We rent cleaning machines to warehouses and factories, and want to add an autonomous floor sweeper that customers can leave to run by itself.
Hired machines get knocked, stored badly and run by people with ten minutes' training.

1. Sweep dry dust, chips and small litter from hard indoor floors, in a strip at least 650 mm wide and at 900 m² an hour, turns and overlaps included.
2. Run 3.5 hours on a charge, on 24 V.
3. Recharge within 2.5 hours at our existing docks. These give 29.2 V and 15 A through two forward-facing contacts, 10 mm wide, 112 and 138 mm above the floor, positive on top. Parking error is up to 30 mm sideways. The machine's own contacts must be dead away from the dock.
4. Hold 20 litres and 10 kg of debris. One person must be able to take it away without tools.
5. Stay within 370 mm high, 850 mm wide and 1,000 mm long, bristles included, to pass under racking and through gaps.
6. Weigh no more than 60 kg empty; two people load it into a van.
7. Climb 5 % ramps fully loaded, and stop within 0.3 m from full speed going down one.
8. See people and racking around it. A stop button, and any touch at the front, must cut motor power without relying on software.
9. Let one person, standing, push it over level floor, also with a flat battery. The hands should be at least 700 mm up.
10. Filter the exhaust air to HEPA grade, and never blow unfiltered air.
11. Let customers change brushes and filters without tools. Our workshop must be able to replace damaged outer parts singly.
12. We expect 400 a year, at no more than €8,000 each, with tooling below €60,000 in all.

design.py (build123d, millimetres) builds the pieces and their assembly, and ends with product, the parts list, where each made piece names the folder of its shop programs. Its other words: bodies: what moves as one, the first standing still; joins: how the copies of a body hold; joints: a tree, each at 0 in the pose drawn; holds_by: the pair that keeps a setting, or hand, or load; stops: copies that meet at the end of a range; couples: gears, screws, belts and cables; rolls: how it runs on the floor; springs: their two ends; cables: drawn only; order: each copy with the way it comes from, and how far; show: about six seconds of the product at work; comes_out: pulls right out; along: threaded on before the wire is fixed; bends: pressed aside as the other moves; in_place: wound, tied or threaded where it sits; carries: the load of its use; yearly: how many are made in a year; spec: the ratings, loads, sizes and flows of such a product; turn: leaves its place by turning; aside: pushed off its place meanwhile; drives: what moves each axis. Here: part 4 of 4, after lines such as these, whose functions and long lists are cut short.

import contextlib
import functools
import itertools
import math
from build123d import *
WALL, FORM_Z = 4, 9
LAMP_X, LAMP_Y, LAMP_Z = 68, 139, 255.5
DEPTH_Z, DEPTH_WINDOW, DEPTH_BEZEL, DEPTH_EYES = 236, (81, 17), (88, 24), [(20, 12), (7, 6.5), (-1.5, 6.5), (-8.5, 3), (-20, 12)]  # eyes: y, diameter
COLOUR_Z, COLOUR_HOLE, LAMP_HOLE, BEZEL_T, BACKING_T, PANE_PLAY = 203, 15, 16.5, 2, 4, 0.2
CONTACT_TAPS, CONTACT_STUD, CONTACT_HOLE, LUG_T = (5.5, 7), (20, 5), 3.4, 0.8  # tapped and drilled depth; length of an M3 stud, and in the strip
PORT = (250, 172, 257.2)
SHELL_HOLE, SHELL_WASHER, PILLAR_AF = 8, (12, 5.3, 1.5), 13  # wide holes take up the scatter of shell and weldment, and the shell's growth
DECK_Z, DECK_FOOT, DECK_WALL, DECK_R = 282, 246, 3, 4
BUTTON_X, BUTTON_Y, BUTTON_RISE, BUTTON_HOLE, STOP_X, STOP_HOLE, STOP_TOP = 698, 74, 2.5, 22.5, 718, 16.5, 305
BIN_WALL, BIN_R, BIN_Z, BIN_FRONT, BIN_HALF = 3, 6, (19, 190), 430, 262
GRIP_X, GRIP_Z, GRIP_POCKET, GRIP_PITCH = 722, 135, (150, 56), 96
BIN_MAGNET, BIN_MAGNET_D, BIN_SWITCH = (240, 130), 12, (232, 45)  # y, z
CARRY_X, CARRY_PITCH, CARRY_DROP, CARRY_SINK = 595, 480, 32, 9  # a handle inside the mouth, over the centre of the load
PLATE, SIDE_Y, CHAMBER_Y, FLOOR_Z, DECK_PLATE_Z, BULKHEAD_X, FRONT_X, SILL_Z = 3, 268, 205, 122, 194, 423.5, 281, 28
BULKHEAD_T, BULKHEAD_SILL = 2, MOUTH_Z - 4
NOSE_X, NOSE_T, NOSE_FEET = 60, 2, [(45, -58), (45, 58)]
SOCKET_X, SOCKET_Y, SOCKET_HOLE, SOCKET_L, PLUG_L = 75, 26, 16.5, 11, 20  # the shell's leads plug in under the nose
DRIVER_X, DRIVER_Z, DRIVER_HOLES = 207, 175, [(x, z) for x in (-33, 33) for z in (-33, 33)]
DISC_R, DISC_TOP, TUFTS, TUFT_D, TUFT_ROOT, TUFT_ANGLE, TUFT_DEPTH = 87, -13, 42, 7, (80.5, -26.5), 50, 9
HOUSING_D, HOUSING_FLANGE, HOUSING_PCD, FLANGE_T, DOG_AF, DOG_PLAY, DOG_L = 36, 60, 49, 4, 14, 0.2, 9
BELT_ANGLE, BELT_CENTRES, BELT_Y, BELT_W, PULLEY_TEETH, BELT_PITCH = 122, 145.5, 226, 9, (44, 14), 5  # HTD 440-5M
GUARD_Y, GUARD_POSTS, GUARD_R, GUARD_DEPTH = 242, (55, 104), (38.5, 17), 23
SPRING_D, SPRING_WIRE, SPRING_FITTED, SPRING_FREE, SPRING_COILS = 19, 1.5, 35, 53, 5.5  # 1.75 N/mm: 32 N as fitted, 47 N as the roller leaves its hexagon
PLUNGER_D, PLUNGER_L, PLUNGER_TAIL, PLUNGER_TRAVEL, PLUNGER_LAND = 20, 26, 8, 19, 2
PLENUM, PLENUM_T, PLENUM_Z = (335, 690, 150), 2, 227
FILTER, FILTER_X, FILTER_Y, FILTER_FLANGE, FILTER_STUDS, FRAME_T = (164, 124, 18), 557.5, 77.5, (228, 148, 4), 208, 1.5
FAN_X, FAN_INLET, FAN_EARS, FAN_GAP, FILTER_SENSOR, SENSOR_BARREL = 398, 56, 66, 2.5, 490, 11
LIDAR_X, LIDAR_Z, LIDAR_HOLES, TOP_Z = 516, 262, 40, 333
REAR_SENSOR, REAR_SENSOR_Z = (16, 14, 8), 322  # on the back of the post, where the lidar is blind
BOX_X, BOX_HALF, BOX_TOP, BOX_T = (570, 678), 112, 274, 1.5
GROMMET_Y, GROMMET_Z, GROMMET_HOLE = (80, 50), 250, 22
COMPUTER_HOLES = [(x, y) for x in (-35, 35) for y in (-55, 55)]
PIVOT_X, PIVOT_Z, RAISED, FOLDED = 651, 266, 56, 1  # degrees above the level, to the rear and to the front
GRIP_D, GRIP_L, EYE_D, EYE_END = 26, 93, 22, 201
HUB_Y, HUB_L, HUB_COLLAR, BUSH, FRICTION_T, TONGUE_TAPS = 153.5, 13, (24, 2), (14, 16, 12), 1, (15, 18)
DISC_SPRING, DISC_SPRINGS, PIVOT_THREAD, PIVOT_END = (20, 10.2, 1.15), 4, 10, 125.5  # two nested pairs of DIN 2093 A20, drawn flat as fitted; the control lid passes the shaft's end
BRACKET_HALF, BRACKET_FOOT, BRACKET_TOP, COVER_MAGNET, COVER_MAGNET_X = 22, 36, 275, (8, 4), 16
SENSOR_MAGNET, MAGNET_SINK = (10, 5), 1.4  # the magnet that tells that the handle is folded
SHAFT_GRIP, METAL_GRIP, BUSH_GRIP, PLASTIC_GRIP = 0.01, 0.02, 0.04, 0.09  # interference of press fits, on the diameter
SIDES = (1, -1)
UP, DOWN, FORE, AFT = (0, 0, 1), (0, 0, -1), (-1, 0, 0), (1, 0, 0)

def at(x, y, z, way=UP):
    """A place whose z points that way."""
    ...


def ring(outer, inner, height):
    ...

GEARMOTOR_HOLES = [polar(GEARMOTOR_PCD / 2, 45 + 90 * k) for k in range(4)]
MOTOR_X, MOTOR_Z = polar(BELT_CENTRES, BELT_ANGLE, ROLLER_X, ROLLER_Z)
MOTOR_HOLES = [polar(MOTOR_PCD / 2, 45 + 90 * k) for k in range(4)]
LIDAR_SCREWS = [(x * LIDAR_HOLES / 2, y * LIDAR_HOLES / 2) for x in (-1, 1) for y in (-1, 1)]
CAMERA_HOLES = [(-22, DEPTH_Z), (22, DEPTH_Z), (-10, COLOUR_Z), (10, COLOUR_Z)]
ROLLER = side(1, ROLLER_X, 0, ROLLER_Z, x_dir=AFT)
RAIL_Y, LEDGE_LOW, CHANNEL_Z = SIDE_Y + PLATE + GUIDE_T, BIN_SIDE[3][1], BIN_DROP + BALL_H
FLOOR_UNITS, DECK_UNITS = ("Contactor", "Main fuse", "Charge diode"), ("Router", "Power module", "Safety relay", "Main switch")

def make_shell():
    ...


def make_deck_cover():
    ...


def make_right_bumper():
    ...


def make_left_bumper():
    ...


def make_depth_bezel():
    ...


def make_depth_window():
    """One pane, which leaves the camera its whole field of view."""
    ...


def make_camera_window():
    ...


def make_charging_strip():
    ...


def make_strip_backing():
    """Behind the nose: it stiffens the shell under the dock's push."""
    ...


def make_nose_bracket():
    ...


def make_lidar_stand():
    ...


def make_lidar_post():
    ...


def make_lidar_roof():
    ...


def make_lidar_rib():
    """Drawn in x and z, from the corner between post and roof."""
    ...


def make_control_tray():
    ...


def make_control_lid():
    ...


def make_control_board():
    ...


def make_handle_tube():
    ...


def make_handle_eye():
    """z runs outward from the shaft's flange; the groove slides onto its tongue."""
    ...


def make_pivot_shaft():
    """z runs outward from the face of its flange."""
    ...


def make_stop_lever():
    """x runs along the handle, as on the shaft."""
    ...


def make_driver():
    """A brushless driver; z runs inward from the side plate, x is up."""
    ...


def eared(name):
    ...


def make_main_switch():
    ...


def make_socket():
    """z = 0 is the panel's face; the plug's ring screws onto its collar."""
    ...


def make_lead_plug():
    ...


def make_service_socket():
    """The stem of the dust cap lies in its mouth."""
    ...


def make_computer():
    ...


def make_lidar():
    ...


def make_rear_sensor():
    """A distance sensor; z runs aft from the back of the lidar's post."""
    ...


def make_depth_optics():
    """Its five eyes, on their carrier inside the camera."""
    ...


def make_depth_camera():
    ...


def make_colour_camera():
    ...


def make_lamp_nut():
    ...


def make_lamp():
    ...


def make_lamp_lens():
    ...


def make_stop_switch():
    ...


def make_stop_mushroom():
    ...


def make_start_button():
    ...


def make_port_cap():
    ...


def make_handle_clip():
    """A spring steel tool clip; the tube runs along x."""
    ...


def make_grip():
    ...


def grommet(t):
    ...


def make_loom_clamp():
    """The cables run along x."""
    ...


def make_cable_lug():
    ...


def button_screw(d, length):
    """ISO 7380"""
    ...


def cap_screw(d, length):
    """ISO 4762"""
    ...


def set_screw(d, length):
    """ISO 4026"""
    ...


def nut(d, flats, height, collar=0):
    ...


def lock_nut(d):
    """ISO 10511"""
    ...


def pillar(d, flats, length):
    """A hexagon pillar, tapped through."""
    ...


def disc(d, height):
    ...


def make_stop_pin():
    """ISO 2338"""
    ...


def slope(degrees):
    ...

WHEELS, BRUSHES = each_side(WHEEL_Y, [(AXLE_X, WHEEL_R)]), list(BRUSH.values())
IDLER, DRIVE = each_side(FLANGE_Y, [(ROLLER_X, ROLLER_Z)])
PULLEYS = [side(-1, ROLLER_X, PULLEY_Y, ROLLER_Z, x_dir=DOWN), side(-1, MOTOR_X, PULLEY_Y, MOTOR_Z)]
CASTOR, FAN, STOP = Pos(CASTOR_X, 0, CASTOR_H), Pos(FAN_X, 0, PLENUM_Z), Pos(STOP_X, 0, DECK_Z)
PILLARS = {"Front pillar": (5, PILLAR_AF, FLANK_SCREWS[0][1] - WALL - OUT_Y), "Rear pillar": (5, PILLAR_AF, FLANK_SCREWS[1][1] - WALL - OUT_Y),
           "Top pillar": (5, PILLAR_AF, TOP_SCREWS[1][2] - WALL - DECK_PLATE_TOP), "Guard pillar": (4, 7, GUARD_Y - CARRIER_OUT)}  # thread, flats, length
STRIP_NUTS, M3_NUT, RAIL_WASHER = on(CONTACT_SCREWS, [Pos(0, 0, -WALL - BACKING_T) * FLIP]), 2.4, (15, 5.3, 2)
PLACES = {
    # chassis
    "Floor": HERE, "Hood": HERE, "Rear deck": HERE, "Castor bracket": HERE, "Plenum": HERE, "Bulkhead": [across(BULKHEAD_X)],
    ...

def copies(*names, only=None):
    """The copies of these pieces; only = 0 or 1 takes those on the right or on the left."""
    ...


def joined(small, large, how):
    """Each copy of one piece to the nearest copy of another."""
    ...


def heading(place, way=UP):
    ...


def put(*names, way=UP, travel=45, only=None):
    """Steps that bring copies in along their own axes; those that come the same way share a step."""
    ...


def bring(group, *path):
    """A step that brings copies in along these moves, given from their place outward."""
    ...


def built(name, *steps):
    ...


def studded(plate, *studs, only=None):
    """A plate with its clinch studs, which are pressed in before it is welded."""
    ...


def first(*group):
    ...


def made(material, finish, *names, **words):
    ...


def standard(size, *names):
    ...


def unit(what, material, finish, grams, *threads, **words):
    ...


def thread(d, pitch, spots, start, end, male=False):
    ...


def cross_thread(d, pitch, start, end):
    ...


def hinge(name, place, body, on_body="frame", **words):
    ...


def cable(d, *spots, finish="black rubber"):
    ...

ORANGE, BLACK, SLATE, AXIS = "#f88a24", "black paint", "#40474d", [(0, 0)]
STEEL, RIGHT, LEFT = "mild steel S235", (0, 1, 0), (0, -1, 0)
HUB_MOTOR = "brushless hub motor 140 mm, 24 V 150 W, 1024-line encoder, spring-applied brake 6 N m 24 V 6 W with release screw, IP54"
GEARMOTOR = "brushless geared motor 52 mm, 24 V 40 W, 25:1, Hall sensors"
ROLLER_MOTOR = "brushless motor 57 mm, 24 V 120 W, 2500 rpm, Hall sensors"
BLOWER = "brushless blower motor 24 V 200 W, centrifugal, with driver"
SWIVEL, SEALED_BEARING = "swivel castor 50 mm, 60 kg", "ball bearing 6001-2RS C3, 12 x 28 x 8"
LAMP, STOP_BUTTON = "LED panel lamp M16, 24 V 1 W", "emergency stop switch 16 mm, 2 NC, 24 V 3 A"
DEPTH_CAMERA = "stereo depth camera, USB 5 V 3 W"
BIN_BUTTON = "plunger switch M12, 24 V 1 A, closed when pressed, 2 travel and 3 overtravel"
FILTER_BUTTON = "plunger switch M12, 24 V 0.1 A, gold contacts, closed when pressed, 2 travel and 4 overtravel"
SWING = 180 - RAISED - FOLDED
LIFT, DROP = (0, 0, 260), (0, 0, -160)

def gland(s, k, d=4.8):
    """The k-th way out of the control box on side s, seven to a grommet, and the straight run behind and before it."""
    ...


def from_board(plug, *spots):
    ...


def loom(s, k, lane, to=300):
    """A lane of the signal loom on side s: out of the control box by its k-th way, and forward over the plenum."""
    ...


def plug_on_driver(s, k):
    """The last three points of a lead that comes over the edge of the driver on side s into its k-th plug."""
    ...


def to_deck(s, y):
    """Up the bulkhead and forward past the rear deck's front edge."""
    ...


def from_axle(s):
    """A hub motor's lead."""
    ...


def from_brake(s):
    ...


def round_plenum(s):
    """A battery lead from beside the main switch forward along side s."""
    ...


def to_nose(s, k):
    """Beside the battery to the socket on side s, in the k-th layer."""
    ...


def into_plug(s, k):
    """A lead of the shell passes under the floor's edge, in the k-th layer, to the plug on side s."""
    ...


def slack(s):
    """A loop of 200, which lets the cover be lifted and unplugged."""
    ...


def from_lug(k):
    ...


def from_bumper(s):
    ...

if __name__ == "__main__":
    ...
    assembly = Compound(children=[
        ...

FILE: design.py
        PLACES["Wheel driver"][0] * make_driver(),  # Wheel driver-1
        PLACES["Brush driver"][0] * make_driver(),  # Brush driver-1
        *[place * button_screw(4, 10) for place in PLACES["Driver screw"]],  # Driver screw
        PLACES["Contactor"][0] * eared("Contactor"),  # Contactor-1
        PLACES["Main fuse"][0] * eared("Main fuse"),  # Main fuse-1
        PLACES["Charge diode"][0] * eared("Charge diode"),  # Charge diode-1
        PLACES["Safety relay"][0] * eared("Safety relay"),  # Safety relay-1
        PLACES["Main switch"][0] * make_main_switch(),  # Main switch-1
        PLACES["Router"][0] * eared("Router"),  # Router-1
        PLACES["Power module"][0] * eared("Power module"),  # Power module-1
        PLACES["Handle sensor"][0] * eared("Handle sensor"),  # Handle sensor-1
        *[place * lock_nut(4) for place in PLACES["Unit nut"]],  # Unit nut
        *[place * button_screw(3, 6) for place in PLACES["Unit screw"]],  # Unit screw
        *[place * button_screw(3, 6) for place in PLACES["Sensor screw"]],  # Sensor screw
        PLACES["Control tray"][0] * make_control_tray(),  # Control tray-1
        PLACES["Control lid"][0] * make_control_lid(),  # Control lid-1
        PLACES["Control board"][0] * make_control_board(),  # Control board-1
        PLACES["Computer"][0] * make_computer(),  # Computer-1
        *[place * ring(4.2, 3, 8) for place in PLACES["Board standoff"]],  # Board standoff
        *[place * button_screw(3, 6) for place in PLACES["Board screw"]],  # Board screw
        *[place * button_screw(3, 6) for place in PLACES["Computer screw"]],  # Computer screw
        *[place * button_screw(4, 8) for place in PLACES["Box screw"]],  # Box screw
        *[place * grommet(BOX_T) for place in PLACES["Grommet"]],  # Grommet
        *[place * make_socket() for place in PLACES["Socket"]],  # Socket
        *[place * make_lamp_nut() for place in PLACES["Socket nut"]],  # Socket nut
        *[place * make_lead_plug() for place in PLACES["Lead plug"]],  # Lead plug
        *[place * make_loom_clamp() for place in PLACES["Loom clamp"]],  # Loom clamp
        PLACES["Lidar rib"][0] * make_lidar_rib(),  # Lidar rib-1
        PLACES["Lidar stand"][0] * make_lidar_stand(),  # Lidar stand-1
        PLACES["Lidar roof"][0] * make_lidar_roof(),  # Lidar roof-1
        PLACES["Lidar post"][0] * make_lidar_post(),  # Lidar post-1
        PLACES["Lidar"][0] * make_lidar(),  # Lidar-1
        PLACES["Rear sensor"][0] * make_rear_sensor(),  # Rear sensor-1
        *[place * button_screw(3, 8) for place in PLACES["Lidar screw"]],  # Lidar screw
        *[place * button_screw(4, 8) for place in PLACES["Stand screw"]],  # Stand screw
        PLACES["Nose bracket"][0] * make_nose_bracket(),  # Nose bracket-1
        PLACES["Depth camera"][0] * make_depth_camera(),  # Depth camera-1
        PLACES["Depth optics"][0] * make_depth_optics(),  # Depth optics-1
        PLACES["Colour camera"][0] * make_colour_camera(),  # Colour camera-1
        *[place * button_screw(3, 6) for place in PLACES["Camera screw"]],  # Camera screw
        *[place * lock_nut(4) for place in PLACES["Nose nut"]],  # Nose nut
        PLACES["Shell"][0] * make_shell(),  # Shell-1
        PLACES["Right bumper"][0] * make_right_bumper(),  # Right bumper-1
        PLACES["Left bumper"][0] * make_left_bumper(),  # Left bumper-1
        PLACES["Port cap"][0] * make_port_cap(),  # Port cap-1
        PLACES["Service socket"][0] * make_service_socket(),  # Service socket-1
        PLACES["Depth bezel"][0] * make_depth_bezel(),  # Depth bezel-1
        PLACES["Depth window"][0] * make_depth_window(),  # Depth window-1
        PLACES["Camera window"][0] * make_camera_window(),  # Camera window-1
        *[place * make_charging_strip() for place in PLACES["Charging strip"]],  # Charging strip
        PLACES["Strip backing"][0] * make_strip_backing(),  # Strip backing-1
        *[place * disc(3, -CONTACT_STUD[0]) for place in PLACES["Strip stud"]],  # Strip stud
        *[place * nut(3, 5.5, M3_NUT) for place in PLACES["Strip nut"]],  # Strip nut
        *[place * make_cable_lug() for place in PLACES["Cable lug"]],  # Cable lug
        *[place * nut(3, 5.5, M3_NUT) for place in PLACES["Lug nut"]],  # Lug nut
        *[place * make_lamp() for place in PLACES["Lamp"]],  # Lamp
        *[place * make_lamp_lens() for place in PLACES["Lamp lens"]],  # Lamp lens
        *[place * make_lamp_nut() for place in PLACES["Lamp nut"]],  # Lamp nut
        *[place * make_handle_clip() for place in PLACES["Handle clip"]],  # Handle clip
        *[place * button_screw(4, 12) for place in PLACES["Clip screw"]],  # Clip screw
        *[place * lock_nut(4) for place in PLACES["Clip nut"]],  # Clip nut
        *[place * pillar(*PILLARS["Front pillar"]) for place in PLACES["Front pillar"]],  # Front pillar
        *[place * pillar(*PILLARS["Rear pillar"]) for place in PLACES["Rear pillar"]],  # Rear pillar
        *[place * pillar(*PILLARS["Top pillar"]) for place in PLACES["Top pillar"]],  # Top pillar
        *[place * ring(*SHELL_WASHER) for place in PLACES["Shell washer"]],  # Shell washer
        *[place * button_screw(5, 12) for place in PLACES["Shell screw"]],  # Shell screw
        PLACES["Deck cover"][0] * make_deck_cover(),  # Deck cover-1
        *[place * disc(*COVER_MAGNET) for place in PLACES["Cover magnet"]],  # Cover magnet
        *[place * set_screw(3, 12) for place in PLACES["Cover screw"]],  # Cover screw
        PLACES["Stop switch"][0] * make_stop_switch(),  # Stop switch-1
        PLACES["Stop mushroom"][0] * make_stop_mushroom(),  # Stop mushroom-1
        PLACES["Stop nut"][0] * nut(16, 24, 8),  # Stop nut-1
        PLACES["Start button"][0] * make_start_button(),  # Start button-1
        PLACES["Start nut"][0] * ring(27, 22, 4),  # Start nut-1
        PLACES["Handle tube"][0] * make_handle_tube(),  # Handle tube-1
        *[place * make_handle_eye() for place in PLACES["Handle eye"]],  # Handle eye
        PLACES["Grip"][0] * make_grip(),  # Grip-1
        *[place * ring(BUSH[1] + BUSH_GRIP, BUSH[0], BUSH[2]) for place in PLACES["Pivot bush"]],  # Pivot bush
        PLACES["Handle magnet"][0] * disc(*SENSOR_MAGNET),  # Handle magnet-1
        *[place * ring(EYE_D, BUSH[0] + 0.2, FRICTION_T) for place in PLACES["Friction washer"]],  # Friction washer
        *[place * make_pivot_shaft() for place in PLACES["Pivot shaft"]],  # Pivot shaft
        *[place * make_stop_lever() for place in PLACES["Stop lever"]],  # Stop lever
        *[place * make_stop_pin() for place in PLACES["Stop pin"]],  # Stop pin
        *[place * ring(*DISC_SPRING) for place in PLACES["Disc spring"]],  # Disc spring
        *[place * lock_nut(PIVOT_THREAD) for place in PLACES["Pivot nut"]],  # Pivot nut
        *[place * cap_screw(6, 20) for place in PLACES["Eye screw"]],  # Eye screw
    ])

product = {
    "name": "Autonomous industrial floor sweeper",
    "yearly": 400,
    "pieces": {
        **made("ABS", f"{ORANGE} plastic", "Shell", "Deck cover"),
        **made("HDPE", f"{SLATE} plastic", "Bin"),
        **made("ABS", f"{SLATE} plastic", "Wheel cap"),
        **made(STEEL, BLACK, "Floor", "Side plate", "Chamber wall", "Hood", "Bulkhead", "Rear deck", "Castor bracket", "Plenum", "Pivot bracket", "Centre guide", "Battery bridge",
               "Nose bracket", "Belt guard", "Lidar stand", "Lidar post", "Lidar roof", "Lidar rib", "Handle tube"),
        **made("case-hardening steel 16MnCr5", BLACK, "Pivot hub", "Handle eye"),
        **made(STEEL, f"{ORANGE} paint", "Right guide", "Left guide"),
        **made(STEEL, "zinc steel", "Axle clamp", "Skirt strip", "Filter frame", "Keeper", "Drive plate", "Idler plate"),
        **made("structural steel S355", "zinc steel", "Stop lever"),
        **made("alloy steel 42CrMo4", "blackened steel", "Pivot shaft"),
        **made("aluminium 6061-T6", "aluminium", "Axle block", "Brush hub", "Drive housing", "Idler housing"),
        **made("aluminium 5052-H32", "aluminium", "Control tray", "Control lid", "Depth bezel"),
        **made("stainless steel 303", "stainless steel", "Drive shaft", "Plunger"),
        **made("spring steel", "steel", "Idler spring"),
        **made("acetal (POM)", "black plastic", "Drive plug", "Idler plug", "Bin rail", "Strip backing"),
        **made("PP", "black plastic", "Brush disc"),
        **made("PVC", "dark grey plastic", "Roller core"),
        **made("rubber NR", "black rubber", "Front skirt", "Rear skirt", "Side skirt"),
        **made("acrylic", "#101010 clear", "Depth window"),
        **made("acrylic", "#2b2b2b plastic", "Camera window"),
        **made("brass C360", "nickel", "Charging strip"),
        **made("FR4", "green", "Control board"),
        "Hub motor stator": unit(HUB_MOTOR, "steel", "steel", 1750),
        "Hub motor rotor": unit(HUB_MOTOR, "aluminium", BLACK, 1250),

        "Tyre": unit(HUB_MOTOR, "rubber", "black rubber", 250),
        "Castor plate": unit(SWIVEL, "steel", "zinc steel", 105),
        "Castor fork": unit(SWIVEL, "steel", "zinc steel", 95),
        "Castor wheel": unit(SWIVEL, "PA6", "dark grey plastic", 50),
        "Gearmotor": unit(GEARMOTOR, "steel", BLACK, 1150, thread(5, 0.8, GEARMOTOR_HOLES, PLATE, PLATE + 8)),
        "Gearmotor shaft": unit(GEARMOTOR, "steel", "steel", 33),
        "Tuft": unit("nylon bristle tuft 7 x 160, 1 mm filament, with staple", "PA6", "#101010 plastic", 5),
        "Strip brush": unit("nylon strip brush 354 x 47, T back", "PA6", "#101010 plastic", 70),
        "Roller motor": unit(ROLLER_MOTOR, "steel", BLACK, 950, thread(4, 0.7, MOTOR_HOLES, 0, -8)),
        "Roller motor rotor": unit(ROLLER_MOTOR, "steel", "steel", 350),
        "Roller pulley": unit("timing pulley HTD 5M, 44 teeth, bore 12", "aluminium", "aluminium", 125, cross_thread(5, 0.8, 14, 6)),
        "Motor pulley": unit("timing pulley HTD 5M, 14 teeth, bore 8", "steel", "steel", 36, cross_thread(4, 0.7, 8, 4)),
        "Belt": unit("timing belt HTD 440-5M-9", "rubber", "black rubber", 15),
        "Filter": unit("pleated HEPA panel filter 164 x 124 with gasket flange", "PP", "white plastic", 150),
        "Filter sensor": unit(FILTER_BUTTON, "brass", "nickel", 18, thread(12, 1, AXIS, 0, 1 - SENSOR_BARREL, True)),
        "Filter sensor plunger": unit(FILTER_BUTTON, "steel", "steel", 3),
        "Fan housing": unit(BLOWER, "PA6-GF30", "black plastic", 720),
        "Impeller": unit(BLOWER, "aluminium", "aluminium", 130),
        "Fan gasket": unit("self-adhesive sponge gasket 80 x 56 x 3.5", "foam", "black rubber", 2),
        "Front seal": unit("self-adhesive soft PU foam strip 14 x 6.4, 3.5 kPa", "foam", "black rubber", 4),
        "Top seal": unit("self-adhesive soft PU foam strip 14 x 6, 3.5 kPa", "foam", "black rubber", 6),
        "Wear pad": unit("self-adhesive nylon wear strip 20 x 1.5", "PA6", "black plastic", 5),
        "Ball castor": unit("ball transfer unit 16 mm with M6 stud", "steel", "zinc steel", 45, thread(6, 1, AXIS, 0, 14, True)),
        "Ball castor washer": unit("repair washer 24 x 6.4 x 1.5", "steel", "zinc steel", 5),
        "Bin magnet": unit("neodymium pot magnet 12 x 4.5, 35 N, with M4 stud", "steel", "nickel", 5, thread(4, 0.7, AXIS, 0, -10, True)),
        "Bin grip": unit("bow handle 96 mm, M4", "aluminium", BLACK, 29, thread(4, 0.7, [(k * GRIP_PITCH / 2, 0) for k in (-1, 1)], 0, 10)),
        "Carry handle": unit("tubular bow handle 480 mm, M4", "aluminium", BLACK, 120, thread(4, 0.7, [(k * CARRY_PITCH / 2, 0) for k in (-1, 1)], 0, 10)),
        "Bin switch": unit(BIN_BUTTON, "brass", "nickel", 18, thread(12, 1, AXIS, 0, -14, True)),
        "Bin switch plunger": unit(BIN_BUTTON, "steel", "steel", 2),
        "Battery": unit("LiFePO4 battery pack 24 V 30 Ah with protection and thermistor", "ABS", "dark blue plastic", 7000),
        "Battery pad": unit("self-adhesive EPDM sponge strip 40 x 4", "foam", "black rubber", 5),
        "Wheel driver": unit("two-channel servo driver 24 V 2 x 15 A, 30 A peak, with braking chopper and resistor, CAN", "aluminium", "aluminium", 400, thread(4, 0.7, DRIVER_HOLES, 0, 8)),
        "Brush driver": unit("three-channel brushless driver 24 V 3 x 10 A, CAN", "aluminium", "aluminium", 400, thread(4, 0.7, DRIVER_HOLES, 0, 8)),
        "Contactor": unit("DC contactor 24 V 100 A with mirror contact", "PBT-GF30", "black plastic", 260),
        "Main fuse": unit("fuse holder with 50 A slow fuse and minus stud, 32 V", "PBT-GF30", "black plastic", 60),
        "Charge diode": unit("ideal diode module 32 V 20 A with 20 A fuse and sense lead", "aluminium", "aluminium", 80),
        "Main switch": unit("rocker main switch and circuit breaker, 32 V DC 40 A", "PBT-GF30", "black plastic", 70),
        "Safety relay": unit("safety relay 24 V 2 W for a two-channel stop and two 8k2 safety edges, with feedback loop", "PC", "yellow plastic", 170),
        "Router": unit("wireless router 12 V 5 W", "aluminium", "dark grey paint", 230),
        "Power module": unit("DC-DC converter 24 V to 12 V 120 W with fuse", "aluminium", "aluminium", 290),
        "Handle sensor": unit("Hall switch 24 V, 3 mT, flange mount", "PBT-GF30", "black plastic", 10),
        "Computer": unit("fanless industrial computer 12 V 15 W", "aluminium", "aluminium", 380, thread(3, 0.5, COMPUTER_HOLES, 0, -6)),
        "Grommet": unit("grommet for a 22 mm hole in 1.5 sheet", "rubber", "black rubber", 2),
        "Socket": unit("keyed panel socket M16, 24 V, power and signal contacts", "brass", "nickel", 14, thread(16, 1, AXIS, 0, -SOCKET_L, True), thread(14, 1, AXIS, 8, 2, True)),
        "Lead plug": unit("keyed cable plug with screw ring, 24 V", "brass", "nickel", 16, thread(14, 1, AXIS, 2.5, 8)),
        "Service socket": unit("4-pole service socket 3.3 V with flange", "PBT-GF30", "black plastic", 2),
        "Shell pad": unit("nylon spacer 16 x 7.2 x 5", "PA6", "black plastic", 1),
        "Shell washer": unit("washer 12 x 5.3 x 1.5", "stainless steel 304", "stainless steel", 1.1),
        "Loom clamp": unit("self-adhesive cable clamp 44 x 8", "PA6", "black plastic", 4),
        "Cable lug": unit("crimp ring terminal M3, 4 mm2", "copper", "tin", 1),
        "Rail washer": unit("heavy washer DIN 7349, M5", "steel", "zinc steel", 2.4),
        "Lidar": unit("2D lidar 12 V 2 W", "PC", "black plastic", 150, thread(3, 0.5, LIDAR_SCREWS, 0, 6)),
        "Rear sensor": unit("time-of-flight distance sensor, 8 x 8 zones over 45 x 45 degrees, USB 5 V 0.5 W", "PC", "black plastic", 5),
        "Depth optics": unit(DEPTH_CAMERA, "glass", "#484848 plastic", 5),
        "Depth camera": unit(DEPTH_CAMERA, "aluminium", "#050505 paint", 70, thread(3, 0.5, [(y, 0) for y, _ in CAMERA_HOLES[:2]], 0, 6)),
        "Colour camera": unit("colour camera, USB 5 V 1 W", "aluminium", BLACK, 22, thread(3, 0.5, [(y, 0) for y, _ in CAMERA_HOLES[2:]], 0, 6)),
        "Right bumper": unit("safety edge 14 x 6 with contact strip and 8k2 end resistor, 24 V", "rubber EPDM", "#1c1c1c rubber", 35),
        "Left bumper": unit("safety edge 14 x 6 with contact strip and 8k2 end resistor, 24 V", "rubber EPDM", "#1c1c1c rubber", 35),
        "Port cap": unit("rubber dust cap 28 x 10", "rubber", "black rubber", 1),
        "Lamp": unit(LAMP, "aluminium", BLACK, 9, thread(16, 1, AXIS, 0, -13, True)),
        "Lamp lens": unit(LAMP, "PC", "white plastic", 1),
        **dict.fromkeys(("Lamp nut", "Socket nut"), unit("ring nut M16 x 1", "brass", "nickel", 5, thread(16, 1, AXIS, 0, 7))),
        "Handle clip": unit("spring clip for 20 mm tube", "spring steel", BLACK, 9, flexible=True),
        **{name: unit(f"hexagon pillar M{d} x {length}, {flats} across flats", "steel", "zinc steel", round(0.0065 * (flats ** 2 - 0.7 * d ** 2) * length), thread(d, {4: 0.7, 5: 0.8}[d], AXIS, 0, length))
           for name, (d, flats, length) in PILLARS.items()},
        "Stop switch": unit(STOP_BUTTON, "brass", "chrome", 25, thread(16, 1, AXIS, 0, -14, True)),
        "Stop mushroom": unit(STOP_BUTTON, "PC", "#d8301e plastic", 5),
        "Start button": unit("push button switch 22 mm, 24 V 2 A", "stainless steel 304", "chrome", 35, thread(22, 1, AXIS, 0, -14, True)),
        "Start nut": unit("ring nut M22 x 1", "brass", "nickel", 6, thread(22, 1, AXIS, 0, 4)),
        "Grip": unit("slit foam grip 26 x 93", "foam", "#1c1c1c rubber", 6),
        "Pivot bush": unit("wrapped plain bearing bush 14 x 16 x 12, steel-backed PTFE", "steel", "bronze", 4.5),
        "Friction washer": unit("sintered bronze friction washer 22 x 14.2 x 1, dry", "phosphor bronze", "bronze", 1.8),
        "Disc spring": unit("disc spring DIN 2093 A20, 20 x 10.2 x 1.1, free height 1.55, 1520 N as fitted", "spring steel", "blackened steel", 2),
        "Bearing inner ring": unit(SEALED_BEARING, "steel", "steel", 7),
        "Bearing outer ring": unit(SEALED_BEARING, "steel", "steel", 14),
        # Metal threads without a lock nut get medium thread-locker, except next to the shell and the cover, which it would craze.
        **standard("ISO7380 M3x6", "Board screw", "Computer screw", "Camera screw", "Unit screw", "Sensor screw"),
        **standard("ISO7380 M3x8", "Skirt screw", "Side skirt screw", "Lidar screw"),
        **standard("ISO7380 M4x8", "Box screw", "Stand screw", "Guard screw"),
        **standard("ISO7380 M4x10", "Motor screw", "Driver screw", "Bin grip screw", "Fan screw"),
        **standard("ISO7380 M4x12", "Clip screw"),
        **standard("ISO7380 M5x8", "Carrier screw"),
        **standard("ISO7380 M5x10", "Gearmotor screw"),
        "Shell screw": {"bought": "ISO7380 M5x12", "finish": "stainless steel"},
        **standard("ISO7380 M5x12", "Castor screw", "Housing screw"),
        **standard("ISO7380 M5x16", "Block screw"),
        **standard("ISO10642 M4x12", "Carry screw"),
        **standard("TAPPING 3.5x13", "Keeper screw"),
        "Strip stud": {"bought": "ROD M3x20", "finish": "brass"},
        **standard("ISO4032 M3", "Strip nut", "Lug nut"),
        **standard("ISO4762 M6x20", "Clamp screw", "Eye screw"),
        **standard("ISO4026 M3x12", "Cover screw"),
        **standard("ISO4026 M4x4", "Motor pulley screw"),
        **standard("ISO4026 M5x8", "Roller pulley screw"),
        **standard("ISO4026 M5x16", "Hub set screw"),
        **standard("WOOD 4x25", "Plug screw"),
        **standard("ISO10511 M4", "Bin magnet nut", "Clip nut", "Unit nut", "Nose nut"),
        **standard("ISO10511 M5", "Guide nut", "Castor nut", "Bridge nut"),
        **standard("ISO10511 M6", "Ball castor nut"),
        **standard("ISO10511 M10", "Pivot nut"),
        **standard("ISO4035 M12x1", "Filter sensor nut", "Bin switch nut"),
        **standard("ISO4035 M16x1", "Stop nut"),
        **standard("DIN466 M5", "Filter nut"),
        **standard("ISO7089 M3", "Side skirt washer"),
        **standard("ISO7089 M5", "Carrier washer"),
        **standard("ISO2338 12x20", "Stop pin"),
        **standard("DIN6799 6", "Plunger clip"),
        **standard("CLINCH M4", "Clinch nut"),
        **standard("STUD M4x10", "Guard stud"),
        **standard("STUD M4x12", "Floor stud"),
        **standard("STUD M5x10", "Flank stud", "Deck stud"),
        **standard("STUD M5x15", "Bridge stud"),
        **standard("STUD M5x20", "Filter stud"),
        **standard("STUD M5x30", "Guide stud"),
        **standard("STANDOFF M3x8", "Board standoff"),
        **standard("STANDOFF M5x8", "Bridge standoff"),
        **standard("MAGNET 8x3", "Hub magnet"),
        "Handle magnet": {"bought": "MAGNET 10x5", "finish": BLACK},
        **standard("MAGNET 8x4", "Cover magnet"),
    },
    "bodies": {
        "frame": ["Floor-1"],
        **{f"{hand} wheel": copies("Hub motor rotor", "Tyre", "Wheel cap", only=k) for k, hand in enumerate(("right", "left"))},
        **{f"{hand} brush": copies("Gearmotor shaft", "Brush hub", "Hub set screw", "Hub magnet", "Keeper", "Keeper screw", "Brush disc", "Tuft", only=k) for k, hand in enumerate(("right", "left"))},
        "roller": [*copies("Roller core", "Strip brush", "Drive plug", "Idler plug", "Plug screw", "Drive shaft", "Roller pulley", "Roller pulley screw"),
                   "Bearing inner ring-1", "Bearing inner ring-2", "Bearing outer ring-3"],
        "roller motor": copies("Roller motor rotor", "Motor pulley", "Motor pulley screw"),
        "plunger": ["Plunger-1", "Plunger clip-1"], "impeller": ["Impeller-1"], "castor fork": ["Castor fork-1"], "castor wheel": ["Castor wheel-1"],
        "handle": copies("Handle tube", "Handle eye", "Grip", "Handle magnet", "Eye screw", "Pivot shaft", "Stop lever", "Disc spring", "Pivot nut"),
        "bin": copies("Bin", "Ball castor", "Ball castor washer", "Ball castor nut", "Bin magnet", "Bin magnet nut", "Bin grip", "Bin grip screw", "Carry handle", "Carry screw"),
    },
    "joins": [
        # MIG, stitched on the thin sheets; the seams of the plenum are made airtight
        *([copy, "Floor-1", "weld"] for copy in copies("Castor bracket", "Chamber wall", "Side plate")),
        *([copy, other, "weld"] for copy in copies("Chamber wall") for other in ("Hood-1", "Bulkhead-1")),
        *([copy, "Bulkhead-1", "weld"] for copy in copies("Side plate", "Centre guide")),
        *([copy, "Rear deck-1", "weld"] for copy in copies("Chamber wall", "Side plate", "Plenum", "Pivot bracket")),
        # TIG
        *joined("Pivot hub", "Pivot bracket", "weld"), *joined("Handle eye", "Handle tube", "weld"), *joined("Lidar post", "Lidar stand", "weld"), *joined("Lidar post", "Lidar roof", "weld"),
        *joined("Lidar rib", "Lidar post", "weld"), *joined("Lidar rib", "Lidar roof", "weld"),
        # self-clinching: the sheet flows into a groove under each head, which isn't drawn
        *(join for small, sheet in (("Clinch nut", "Plenum"), ("Filter stud", "Rear deck"), ("Deck stud", "Rear deck"), ("Bridge stud", "Floor"), ("Floor stud", "Floor"),
                                    ("Flank stud", "Side plate"), ("Guide stud", "Side plate"), ("Guard stud", "Drive plate"), ("Bridge standoff", "Battery bridge"),
                                    ("Board standoff", "Control tray")) for join in joined(small, sheet, "press")),
        *joined("Tuft", "Brush disc", "press"),  # each is punched in with a wire staple that bites into the hole's floor
        *joined("Pivot bush", "Pivot hub", "press"), *joined("Stop pin", "Pivot bracket", "press"),
        *([f"Bearing outer ring-{k}", seat, "press"] for k, seat in ((1, "Drive housing-1"), (2, "Drive housing-1"), (3, "Idler plug-1"))),
        *([f"Bearing inner ring-{k}", "Drive shaft-1", "press"] for k in (1, 2)),
        *joined("Hub magnet", "Brush hub", "glue"), *joined("Hub magnet", "Keeper", "magnet"),
        *joined("Cover magnet", "Deck cover", "glue"), *joined("Cover magnet", "Pivot bracket", "magnet"),
        *([copy, "Shell-1", "glue"] for copy in copies("Right bumper", "Left bumper", "Depth bezel", "Depth window", "Camera window", "Service socket")),
        *joined("Front seal", "Bulkhead", "glue"), *joined("Top seal", "Rear deck", "glue"), *joined("Battery pad", "Battery bridge", "glue"), *joined("Grip", "Handle tube", "glue"),
        *joined("Fan gasket", "Plenum", "glue"), *joined("Handle magnet", "Handle tube", "glue"), *joined("Wear pad", "Rear deck", "glue"), *joined("Rear sensor", "Lidar post", "glue"),
        *joined("Lamp lens", "Lamp", "glue"),  # by the lamp's maker
        *([copy, sheet, "glue"] for copy, sheet in zip(copies("Loom clamp"), ("Plenum-1", "Plenum-1", "Bulkhead-1", "Bulkhead-1"))),
        *joined("Wheel cap", "Hub motor rotor", "snap"), *joined("Grommet", "Control tray", "snap"), *joined("Port cap", "Shell", "snap"), *joined("Plunger clip", "Plunger", "snap"),
    ],
    "joints": [
        *({**hinge(f"{hand} wheel", place, f"{hand} wheel"), "axis": LEFT} for hand, place in zip(("right", "left"), WHEELS)),
        *(hinge(f"{hand} brush", place, f"{hand} brush") for hand, place in zip(("right", "left"), BRUSHES)),
        hinge("roller", ROLLER, "roller"),
        {**hinge("roller motor", PULLEYS[1], "roller motor"), "axis": RIGHT},
        hinge("fan", FAN, "impeller"),
        hinge("castor swivel", CASTOR, "castor fork"),
        {**hinge("castor wheel", PLACES["Castor wheel"][0], "castor wheel", "castor fork"), "axis": LEFT},
        # Raised, it leans past centre and the stop levers lie on their pins; the friction washers hold it against a push, and at any angle; folded, the clips hold it.
        hinge("handle", at(PIVOT_X, 0, PIVOT_Z, LEFT), "handle", range=[0, SWING], holds_by=["Friction washer-1", "Pivot shaft-1"]),
        {"name": "roller release", "type": "slide", "on": "frame", "moves": "plunger", "at": list(IDLER.position), "axis": RIGHT, "range": [0, PLUNGER_TRAVEL]},
        {"name": "bin", "type": "slide", "on": "frame", "moves": "bin", "at": [BIN_FRONT, 0, LEDGE_LOW], "axis": AFT, "range": [0, 320], "comes_out": True,
         "holds_by": ["Bin magnet-1", "Bulkhead-1"]},
    ],
    "stops": [{"joint": "handle", "at": 0, "between": ["Stop lever-1", "Stop pin-1"]}, {"joint": "bin", "at": 0, "between": ["Bin magnet-1", "Bulkhead-1"]}],
    "springs": [{"copy": "Idler spring-1", "from": ["plunger", list(PLACES["Idler spring"][0].position)], "to": ["frame", list((PLACES["Idler spring"][0] * Pos(0, 0, SPRING_FITTED)).position)]}],
    "couples": [{"follows": "roller motor", "drive": "roller", "between": ["Motor pulley-1", "Roller pulley-1"], "belt": "Belt-1"}],
    "bends": [[copy, "Handle tube-1"] for copy in copies("Handle clip")],
    "rolls": {"along": FORE, "wheels": [["right wheel", "Tyre-1"], ["left wheel", "Tyre-2"], ["castor wheel", "Castor wheel-1"]]},
    "drives": [
        *({"joint": f"{hand} wheel", "by": [f"Hub motor stator-{k}", f"Hub motor rotor-{k}"], "rated": 5.5, "peak": 16, "speed": 760, "brake": True} for k, hand in ((1, "right"), (2, "left"))),
        *({"joint": f"{hand} brush", "by": [f"Gearmotor-{k}", f"Gearmotor shaft-{k}"], "rated": 2.4, "peak": 5, "speed": 720} for k, hand in ((1, "right"), (2, "left"))),
        {"joint": "roller", "by": ["Roller motor-1", "Roller motor rotor-1"], "rated": 1.35, "peak": 2.1, "speed": 4750},
        {"joint": "fan", "by": ["Fan housing-1", "Impeller-1"], "rated": 0.1, "peak": 0.2, "speed": 90000},
    ],
    # Rails. 24 V, 30 Ah: battery, 50 A slow fuse, 40 A main switch (6 mm2 as far as the contactor, 4 mm2 in each branch), then (a) the contactor for all motors, 33 A, 67 A peak;
    #   (b) the power module, which passes 24 V, 3 A to the control board and gives 12 V, 10 A to computer, lidar and router, each by its own lead. The board makes 5 V, 0.5 A and 3.3 V, 0.3 A.
    #   The strips charge at 29.2 V, 15 A through the diode and its 20 A fuse, ahead of the main switch: they are dead off the dock, and a flat pack needs no controller. The board senses them.
    # Motors. Hub motors with encoders (19 A peak each): wheel driver, whose chopper takes what they give back. Side brushes (5 A peak each) and roller (10 A peak) with Hall sensors: brush driver.
    #   Fan (9 A at most): its own driver, speed from the board. Both drivers hang on the board's CAN bus.
    #   Sweeping takes about 205 W, which gives 3.5 h: fan 60 at two thirds of its speed, roller 45, side brushes 25, wheels 35, electronics 28, brake coils 12.
    # Stop. The safety relay watches both contacts of the button, the end resistors of both bumpers and the contactor's mirror contact. It switches the board's rail SAFE, which feeds the
    #   contactor's coil (0.5 A) and both brakes (0.25 A each), each with a board output in series. Without it the brakes close: 171 N stop the full robot in 0.16 m, and hold it on a 1:4 slope.
    #   With the handle raised the board holds the brakes open. Bin switch (the motors stand unless it is closed), handle sensor, filter sensors and start button: board inputs.
    #   Lamps: a board output. Lidar, rear sensor, cameras and router: the computer. Power cables have two cores, motor cables carry phases and sensor leads.
    "cables": [
        cable(9, (250, 48, 200), (280, 30, 190), (274, -30, 160), (264, -110, 140), (250, -160, 141), (222, -178, 140), finish="red rubber"),  # battery, fuse
        cable(9, (208, -178, 149), (214, -176, 190), (244, -168, 224), (290, -162, 226), (322, -160, 212), *round_plenum(-1)[::-1], finish="red rubber"),  # fuse, main switch
        cable(9, *round_plenum(1), (318, 162, 202), (280, 176, 184), (246, 188, 166), (222, 190, 162), finish="red rubber"),  # main switch, contactor
        cable(7, (182, 182, 180), (182, 186, 212), *plug_on_driver(1, 0), finish="red rubber"),  # contactor, wheel driver
        cable(7, (212, 182, 180), (222, 174, 210), (254, 140, 238), (258, 0, 244), (254, -140, 241), (238, -182, 238), *plug_on_driver(-1, 4), finish="red rubber"),  # contactor, brush driver
        cable(7, (222, 180, 172), (256, 160, 182), (290, 120, 222), (322, 50, 240), (343, 18, 246), finish="red rubber"),  # contactor, fan
        cable(7, (722, -26, 216), (720, -60, 214), (713, -125, 208), (702, -170, 206), (676, -184, 206), (620, -184, 208), (578, -184, 210), finish="red rubber"),  # main switch, power module
        cable(4.5, *from_lug(1), (24, -4, 130), (26, -12, 114), (45, -20, 109), (SOCKET_X - 7.5, 2 - SOCKET_Y, FLOOR_Z - PLUG_L + 4), finish="red rubber"),  # plus strip, left plug
        cable(4.5, *from_lug(0), (30, -6, 106), (48, -24, 103), (SOCKET_X - 7.5, -2 - SOCKET_Y, FLOOR_Z - PLUG_L + 4)),  # minus strip, left plug
        cable(4.5, *to_nose(-1, 1)[:2:-1], (110, -152, 144), (146, -190, 144), (174, -212, 146), finish="red rubber"),  # left socket, diode
        cable(4.5, *to_nose(-1, 0)[:2:-1], (116, -150, 134), (150, -168, 137), (174, -178, 138)),  # left socket, minus
        cable(4.5, (186, -212, 161), (182, -198, 184), (180, -180, 170), (180, -178, 149), finish="red rubber"),  # diode, fuse
        cable(6, *from_axle(1), (290, 220, 238), (255, 208, 238), *plug_on_driver(1, 4)[1:]),  # right hub motor
        cable(6, *from_axle(-1), (314, -212, 234), (318, -170, 241), (318, 0, 244), (300, 150, 240), (250, 185, 238), *plug_on_driver(1, 3)),  # left hub motor
        cable(3, *from_board("Right brake", *loom(1, 12, 7)), *from_brake(1)[::-1]),
        cable(3, *from_board("Left brake", *loom(-1, 5, 7)), *from_brake(-1)[::-1]),
        cable(5, (108, 194, 205), (140, 180, 215), (200, 160, 226), (250, 130, 226), (268, 0, 232), (256, -140, 230), (226, -180, 234), *plug_on_driver(-1, 3)),  # right side brush
        cable(5, (108, -194, 205), (140, -194, 212), (172, -200, 232), *plug_on_driver(-1, 0)[1:]),  # left side brush
        cable(6, (MOTOR_X, -113, MOTOR_Z), (MOTOR_X, -92, 200), (276, -100, 228), (250, -150, 236), (214, -182, 238), *plug_on_driver(-1, 2)),  # roller motor
        cable(4, (560, -170, 214), (554, -158, 230), (534, -116, 246), (536, -84, 250), *from_board("Supply", *gland(-1, 0))[::-1]),  # power module, control board
        cable(4, (545, -170, 214), (540, -158, 232), (524, -110, 251), (530, -60, 250), *gland(-1, 7)[::-1], (584, -50, 249), (592, -50, BOX_TOP - BOX_T - 18), finish="red rubber"),  # 12 V, computer
        cable(4, (490, -170, 214), (482, -157, 232), (468, -110, 242), (466, 0, 243), (468, 110, 242), (484, 156, 234), (494, 180, 221), finish="red rubber"),  # 12 V, router
        cable(3, (500, -170, 214), (492, -157, 232), (476, -100, 246), (474, -30, 246), (486, -4, 244), (LIDAR_X - 8, 0, 248), (LIDAR_X - 4, 0, LIDAR_Z), finish="red rubber"),  # 12 V, lidar
        cable(3, *from_board("CAN", *loom(1, 6, 5)), (240, 170, 234), (200, 192, 237), *plug_on_driver(1, 1)),
        cable(3, *plug_on_driver(1, 2)[::-1], (214, 180, 246), (246, 130, 248), (246, -130, 248), (204, -180, 246), *plug_on_driver(-1, 1)),  # CAN, on to the brush driver
        cable(3, *from_board("Contactor", *loom(1, 5, 4)), (246, 160, 222), (206, 200, 204), (200, 206, 180)),
        cable(4, *from_board("Stop", *gland(1, 3)), (505, 120, 250), (460, 165, 238), (436, 186, 232), (430, 190, 221)),  # safety relay: its supply, its contact in SAFE, and which bumper is hit
        cable(4, (BOX_X[1] - SOCKET_L, 2, GROMMET_Z), (650, 20, 250), (600, 46, 249), *gland(1, 7), (505, 104, 252), (450, 160, 242), (420, 186, 232), (414, 190, 221)),  # rear socket, safety relay
        cable(3, (352, 214, 212), (325, 212, 208), (270, 210, 190), (238, 208, 172), (222, 206, 170)),  # safety relay, mirror contact
        cable(4, (352, 186, 212), (325, 182, 210), (280, 164, 176), *to_nose(1, 0)),  # safety relay, right socket for the bumpers
        cable(3, *from_board("Dock", *loom(-1, 6, 6)), (236, -160, 234), (212, -206, 196), (210, -218, 161)),
        cable(3, *from_board("Fan", *loom(-1, 1, 1, None)), (450, -90, 242), (420, -54, 248)),
        cable(3, *from_board("Filters", *gland(-1, 2)), (520, -78, 254), (FILTER_SENSOR, -FILTER_Y, PLENUM_Z + 14)),
        cable(3, (FILTER_SENSOR - 7, -FILTER_Y, 237), (476, -60, 238), (476, 60, 238), (FILTER_SENSOR - 7, FILTER_Y, 237)),  # the two filter sensors in series: the fan stands unless both are closed
        cable(3, *from_board("Battery", *loom(-1, 3, 3)), (280, -80, 238), (286, 10, 216), (272, 54, 202), (250, 60, 200)),
        cable(3, *from_board("Handle", *loom(1, 1, 0)), (250, 108, 247), (215, 112, 249), (186, 111, 249)),
        cable(3, *from_board("Bin", *loom(1, 11, 6)), (278, 140, 228), (276, 172, 223), (294, 222, 222), *to_deck(1, 240)[::-1], (410, 238, 96), (396, 234, 60), (396, 232, 47), (BULKHEAD_X + BULKHEAD_T - 22, *BIN_SWITCH)),
        cable(3, *from_board("Lamps", *loom(1, 2, 2)), (268, 126, 208), (250, 146, 172), *to_nose(1, 1)),
        cable(3, *from_board("Service", *loom(1, 4, 3)), (268, 132, 212), (250, 150, 178), *to_nose(1, 2)),
        cable(3, *from_bumper(1), *into_plug(1, 1)),
        cable(3, *from_bumper(-1), (22, -95, 126), (22, -50, 124), (23, 20, 124), (27, 52, 118), *into_plug(1, 2)[2:]),
        cable(3, (LAMP_X + 13, LAMP_Y, LAMP_Z), (92, 134, 250), (82, 112, 245), (76, 98, 215), (68, 88, 165), *into_plug(1, 0)),  # right lamp
        cable(3, (LAMP_X + 13, LAMP_Y - 3, LAMP_Z), (100, 122, 248), (124, 70, 250), (124, -70, 250), (100, -122, 248), (LAMP_X + 13, -LAMP_Y, LAMP_Z)),  # on to the left lamp
        cable(3, (PORT[0], PORT[1], PORT[2] - WALL - 12), (240, 166, 233), (200, 152, 238), (140, 146, 242), (96, 140, 243), (79, 120, 236), (74, 102, 210), (66, 92, 165), *into_plug(1, -1)),  # service socket
        cable(4, *slack(1), (718, 50, 240), (STOP_X, 10, 242), (STOP_X, 0, DECK_Z - 28)),  # stop button, both channels
        cable(3, *slack(-1), (712, -84, 241), (702, -76, 244), (BUTTON_X, -BUTTON_Y, DECK_Z + BUTTON_RISE - 28)),  # start button
        cable(3, *from_board("Start", (658, -6, 250), (BOX_X[1] - SOCKET_L, -2, GROMMET_Z))),
        cable(3, *from_board("Computer", (644, 78, 260), (630, 62, 263))),
        cable(4, (604, 62, 262), (594, 78, 256), *gland(1, 0), (540, 110, 246), (536, 150, 236), (534, 180, 232), (532, 196, 221)),  # router
        cable(4, (590, 0, BOX_TOP - BOX_T - 18), (BOX_X[0] + 6, 0, GROMMET_Z - 2), (BOX_X[0] - 10, 0, GROMMET_Z - 2), (528, 0, 246), (LIDAR_X + 2, 0, LIDAR_Z)),  # lidar
        cable(3, (592, 8, BOX_TOP - BOX_T - 18), (BOX_X[0] + 6, 5, GROMMET_Z - 2), (BOX_X[0] - 10, 5, GROMMET_Z - 3), (551, 3, 253), (550, 0, LIDAR_Z), (552, 0, 290), (552, 0, 311), (555, 0, 319),
              (564, 0, REAR_SENSOR_Z)),  # rear sensor, up inside the post
        *(cable(3, (x, -62, 262), *out, *loom(-1, k, lane), (250, -y, 249), (140, -y, 250), (100, -y, 250), (80, -y + 8, 236), (76, -12, z + 4), (NOSE_X, 0, z))
          for x, out, k, lane, y, z in ((604, [(592, -78, 257)], 4, 2, 50, DEPTH_Z - 4), (616, [(606, -72, 254), (590, -56, 250)], 11, 0, 40, COLOUR_Z))),  # cameras
    ],
    "order": [
        # the weldment
        *first("Floor-1"), *put("Bridge stud", "Floor stud", way=DOWN), *put("Castor bracket", way=DOWN, travel=80), *bring(copies("Chamber wall"), (160, 0, 0)),
        *put("Hood", way=AFT, travel=200), *put("Bulkhead"), *put("Centre guide", way=AFT),
        *built("deck", first("Rear deck-1"), put("Filter stud", "Deck stud", way=DOWN), built("plenum", first("Plenum-1"), put("Clinch nut")), bring(["@plenum"], LIFT),
               bring(copies("Pivot bracket"), LIFT), put("Pivot hub")),
        *bring(["@deck"], LIFT),
        *(step for k, (s, plate) in enumerate(zip(SIDES, copies("Side plate"))) for step in (*studded(plate, "Flank stud", "Guide stud", only=k), *bring([f"@{plate}"], (0, s * 40, 0)))),
        # the handle's pivots; each nut is tightened until its shaft slips at 20 N m
        *put("Pivot bush"), *put("Stop pin", way=DOWN, travel=25), *bring(["Friction washer-1"], (0, 20, 0)), *bring(["Friction washer-3"], (0, -20, 0)), *put("Pivot shaft", travel=60),
        *(step for k, s in enumerate(SIDES) for copy in (f"Friction washer-{2 * k + 2}", *copies("Stop lever", "Disc spring", "Pivot nut", only=k)) for step in bring([copy], (0, -s * 40, 0))),
        # the roller's drive
        *built("motor", first("Drive plate-1"), put("Guard stud", way=DOWN), put("Roller motor", "Roller motor rotor", way=DOWN), put("Motor screw")),
        {"put": ["@motor"], "from": slope(BELT_ANGLE), "travel": 260}, *bring(["Idler plate-1"], DROP),
        *built("drive", first("Drive housing-1"), *(bring([f"Bearing inner ring-{k}", f"Bearing outer ring-{k}"], (0, 30, 0)) for k in (2, 1)),
               put("Drive shaft", way=DOWN, travel=60)),
        *bring(["@drive"], (0, 50, 0), DROP),
        *built("idler", first("Idler housing-1"), put("Idler spring", way=DOWN, travel=60), put("Plunger", way=DOWN, travel=70), put("Plunger clip", way=FORE, travel=30)),
        *bring(["@idler"], (0, -60, 0), DROP), *put("Housing screw"), *put("Carrier washer"), *put("Carrier screw"),
        *bring(["Roller pulley-1"], (0, -24, 0), DROP), *put("Roller pulley screw"), *put("Motor pulley", travel=70), *put("Motor pulley screw"),
        {"put": ["Belt-1"], "in_place": "wound"},  # an endless belt, laid over the flanges with the motor slid in, and tensioned by sliding it out
        *put("Guard pillar", travel=70), *bring(["Belt guard-1"], (0, -GUARD_DEPTH - 1, 0), (14, 0, -22), (0, 0, -220)), *put("Guard screw", travel=80),
        # wheels; the clamp screws are tightened in turn to 5 N m
        *bring(["Loom clamp-3", "Loom clamp-4"], (-5, 0, 0), DROP),
        *bring(copies("Axle block"), DROP), *put("Block screw"), *put("Hub motor stator", "Hub motor rotor", "Tyre", travel=60), *put("Axle clamp", way=DOWN), *put("Clamp screw", travel=60),
        *put("Wheel cap"), *bring(copies("Castor plate", "Castor fork", "Castor wheel"), DROP), *put("Castor screw", travel=70),
        *bring(copies("Castor nut"), (0, 0, 10), (-90, 0, 0), DROP),
        # skirts, guides and seals
        *bring(copies("Front skirt", "Rear skirt"), DROP), *bring(copies("Skirt strip"), DROP), *put("Skirt screw", travel=20), *bring(copies("Side skirt"), DROP), *put("Side skirt washer"), *put("Side skirt screw"),
        *(step for k, (s, guide) in enumerate(zip(SIDES, copies("Right guide", "Left guide"))) for step in (
            *built(guide, first(guide), bring(copies("Bin rail", only=k), (0, 0, 60))), *bring([f"@{guide}"], (0, s * 60, 0)),
            *bring(copies("Rail washer", only=k), (0, s * 15, 0), (0, 0, 60)), *bring(copies("Guide nut", only=k), (0, s * 15, 0), (0, 0, 60)))),
        *put("Wear pad", way=DOWN), *put("Bin switch", "Bin switch plunger"), *bring(["Bin switch nut-1"], (-24, 0, 0), DROP),
        *put("Top seal", way=DOWN), *put("Front seal", travel=30),
        # side brush drives
        *put("Gearmotor", "Gearmotor shaft", travel=120), *put("Gearmotor screw"),

        *(step for k, hand in enumerate(("right", "left")) for step in (
            *built(f"{hand} hub", first(f"Brush hub-{k + 1}"), put("Hub magnet", way=DOWN, only=k)), {"put": [f"@{hand} hub"], "from": heading(BRUSHES[k], DOWN), "travel": 45})),
        *put("Hub set screw", travel=30),
        # air path and electrics
        *put("Filter sensor", "Filter sensor plunger"), *put("Filter sensor nut"), *put("Fan gasket"), *put("Fan housing", "Impeller"), *put("Fan screw"),
        *bring(copies("Wheel driver", "Brush driver"), LIFT), *put("Driver screw"), *put(*FLOOR_UNITS, *DECK_UNITS, travel=120), *put("Unit nut", "Unit screw", travel=120),
        *bring(["Loom clamp-1", "Loom clamp-2"], LIFT), *bring(["Socket-1", "Socket-2"], DROP), *bring(["Socket nut-1", "Socket nut-2"], LIFT),
        *put("Battery", travel=150),
        *built("bridge", first("Battery bridge-1"), put("Bridge standoff", way=DOWN), put("Shell pad"), put("Battery pad", way=DOWN, travel=130), put("Handle sensor"), put("Sensor screw")),
        *bring(["@bridge"], LIFT), *put("Bridge nut", travel=130),
        *built("cameras", first("Nose bracket-1"), put("Depth camera", "Depth optics", "Colour camera"), put("Camera screw")), *bring(["@cameras"], LIFT), *put("Nose nut", travel=130),
        *built("tray", first("Control tray-1"), put("Board standoff", way=DOWN), put("Grommet"), put("Control board", travel=60), put("Board screw", travel=60),
               bring(["Socket-3"], (30, 0, 0)), bring(["Socket nut-3"], (-12, 0, 0), LIFT)), *bring(["@tray"], LIFT),
        *built("lid", first("Control lid-1"), put("Computer", way=DOWN, travel=60), put("Computer screw")), *bring(["@lid"], LIFT), *put("Box screw", travel=60),
        *built("lidar", first("Lidar stand-1"), put("Lidar post"), put("Lidar roof"), put("Lidar rib", way=FORE, travel=70), put("Lidar", way=FORE, travel=80), put("Lidar screw"), put("Rear sensor", travel=30)), *bring(["@lidar"], LIFT), *put("Stand screw", travel=120),
        # shell, cover and handle
        *put("Front pillar", "Rear pillar", "Top pillar"),
        *built("shell", first("Shell-1"), bring(["Right bumper-1"], (-40, 40, 0)), bring(["Left bumper-1"], (-40, -40, 0)), put("Depth window", "Camera window"), put("Depth bezel"),
               put("Charging strip"), put("Strip backing", way=DOWN), put("Strip stud", way=DOWN), put("Strip nut"), put("Cable lug"), put("Lug nut"),
               put("Lamp", "Lamp lens"), put("Lamp nut", travel=16), put("Handle clip"), put("Clip screw"), put("Clip nut"), put("Service socket", way=DOWN), put("Port cap")),
        *bring(["@shell"], (0, 0, 340)), *put("Shell washer"), *put("Shell screw"), *bring(["Lead plug-1", "Lead plug-2"], DROP), *bring(["Lead plug-3"], (10, 0, 0), LIFT),
        *built("cover", first("Deck cover-1"), put("Cover magnet", way=DOWN), put("Stop switch", "Stop mushroom", "Start button"), put("Stop nut", "Start nut")), *bring(["@cover"], LIFT), *put("Cover screw"),
        *built("handle", first("Handle tube-1"), put("Handle eye", way=FORE), put("Handle magnet"),
               [{"put": ["Grip-1"], "along": "Handle tube-1"}]),  # it opens at its slit over the coated tube, and the seam is glued
        {"put": ["@handle"], "from": slope(RAISED), "travel": 100}, *put("Eye screw"),
        # what the user changes
        *put("Filter", way=DOWN), *put("Filter frame", way=DOWN), *put("Filter nut"),
        *built("roller", first("Roller core-1"), put("Strip brush", travel=370), put("Drive plug", "Idler plug"), put("Plug screw"), bring(["Bearing inner ring-3", "Bearing outer ring-3"], (0, 30, 0))),
        # By hand, the idler end goes on first and pushes the plunger back, and the other end swings up onto the hexagon
        {"put": ["@roller"], "path": [[0, DOG_L + 1, 0], DROP], "aside": {copy: [0, PLUNGER_TRAVEL, 0] for copy in ("Plunger-1", "Plunger clip-1")}},
        *(step for k, hand in enumerate(("right", "left")) for step in (
            *built(f"{hand} brush", first(f"Brush disc-{k + 1}"), put("Keeper", only=k), put("Keeper screw", only=k), put("Tuft", way=slope(TUFT_ANGLE - 90), travel=20, only=k)),
            {"put": [f"@{hand} brush"], "from": heading(BRUSHES[k], DOWN), "travel": 30})),
        *built("bin", first("Bin-1"), put("Ball castor", way=DOWN), put("Ball castor washer"), put("Ball castor nut"), put("Bin magnet"),
               *(bring([f"Bin magnet nut-{k + 1}"], (15, 0, 0), (0, -s * 70, 0), LIFT) for k, s in enumerate(SIDES)), put("Bin grip"), put("Bin grip screw"),
               [{"put": ["Carry handle-1"], "turn": {"at": [CARRY_X, 0, 0], "axis": UP, "angle": 25}, "path": [[-30, 0, 0], [0, -25, 0], [-70, 0, 0], [0, 50, 0], LIFT]}], put("Carry screw")),
        *bring(["@bin"], (340, 0, 0)),
    ],
    "show": [
        {"move": {"handle": SWING}, "seconds": 1.4},
        {"light": True, "move": {"roll": 600, "right brush": 720, "left brush": -720, "roller": 1800, "fan": 3600}, "seconds": 3, "steady": True},
        {"move": {"handle": 0, "bin": 240}, "seconds": 1.2},
        {"move": {"bin": 0}, "seconds": 0.8},
    ],
    "carries": [{"on": ["Bin-1"], "newtons": 100}],
    "spec": {"grams": 54000, "volts": 24, "run_hours": 3.5},
}
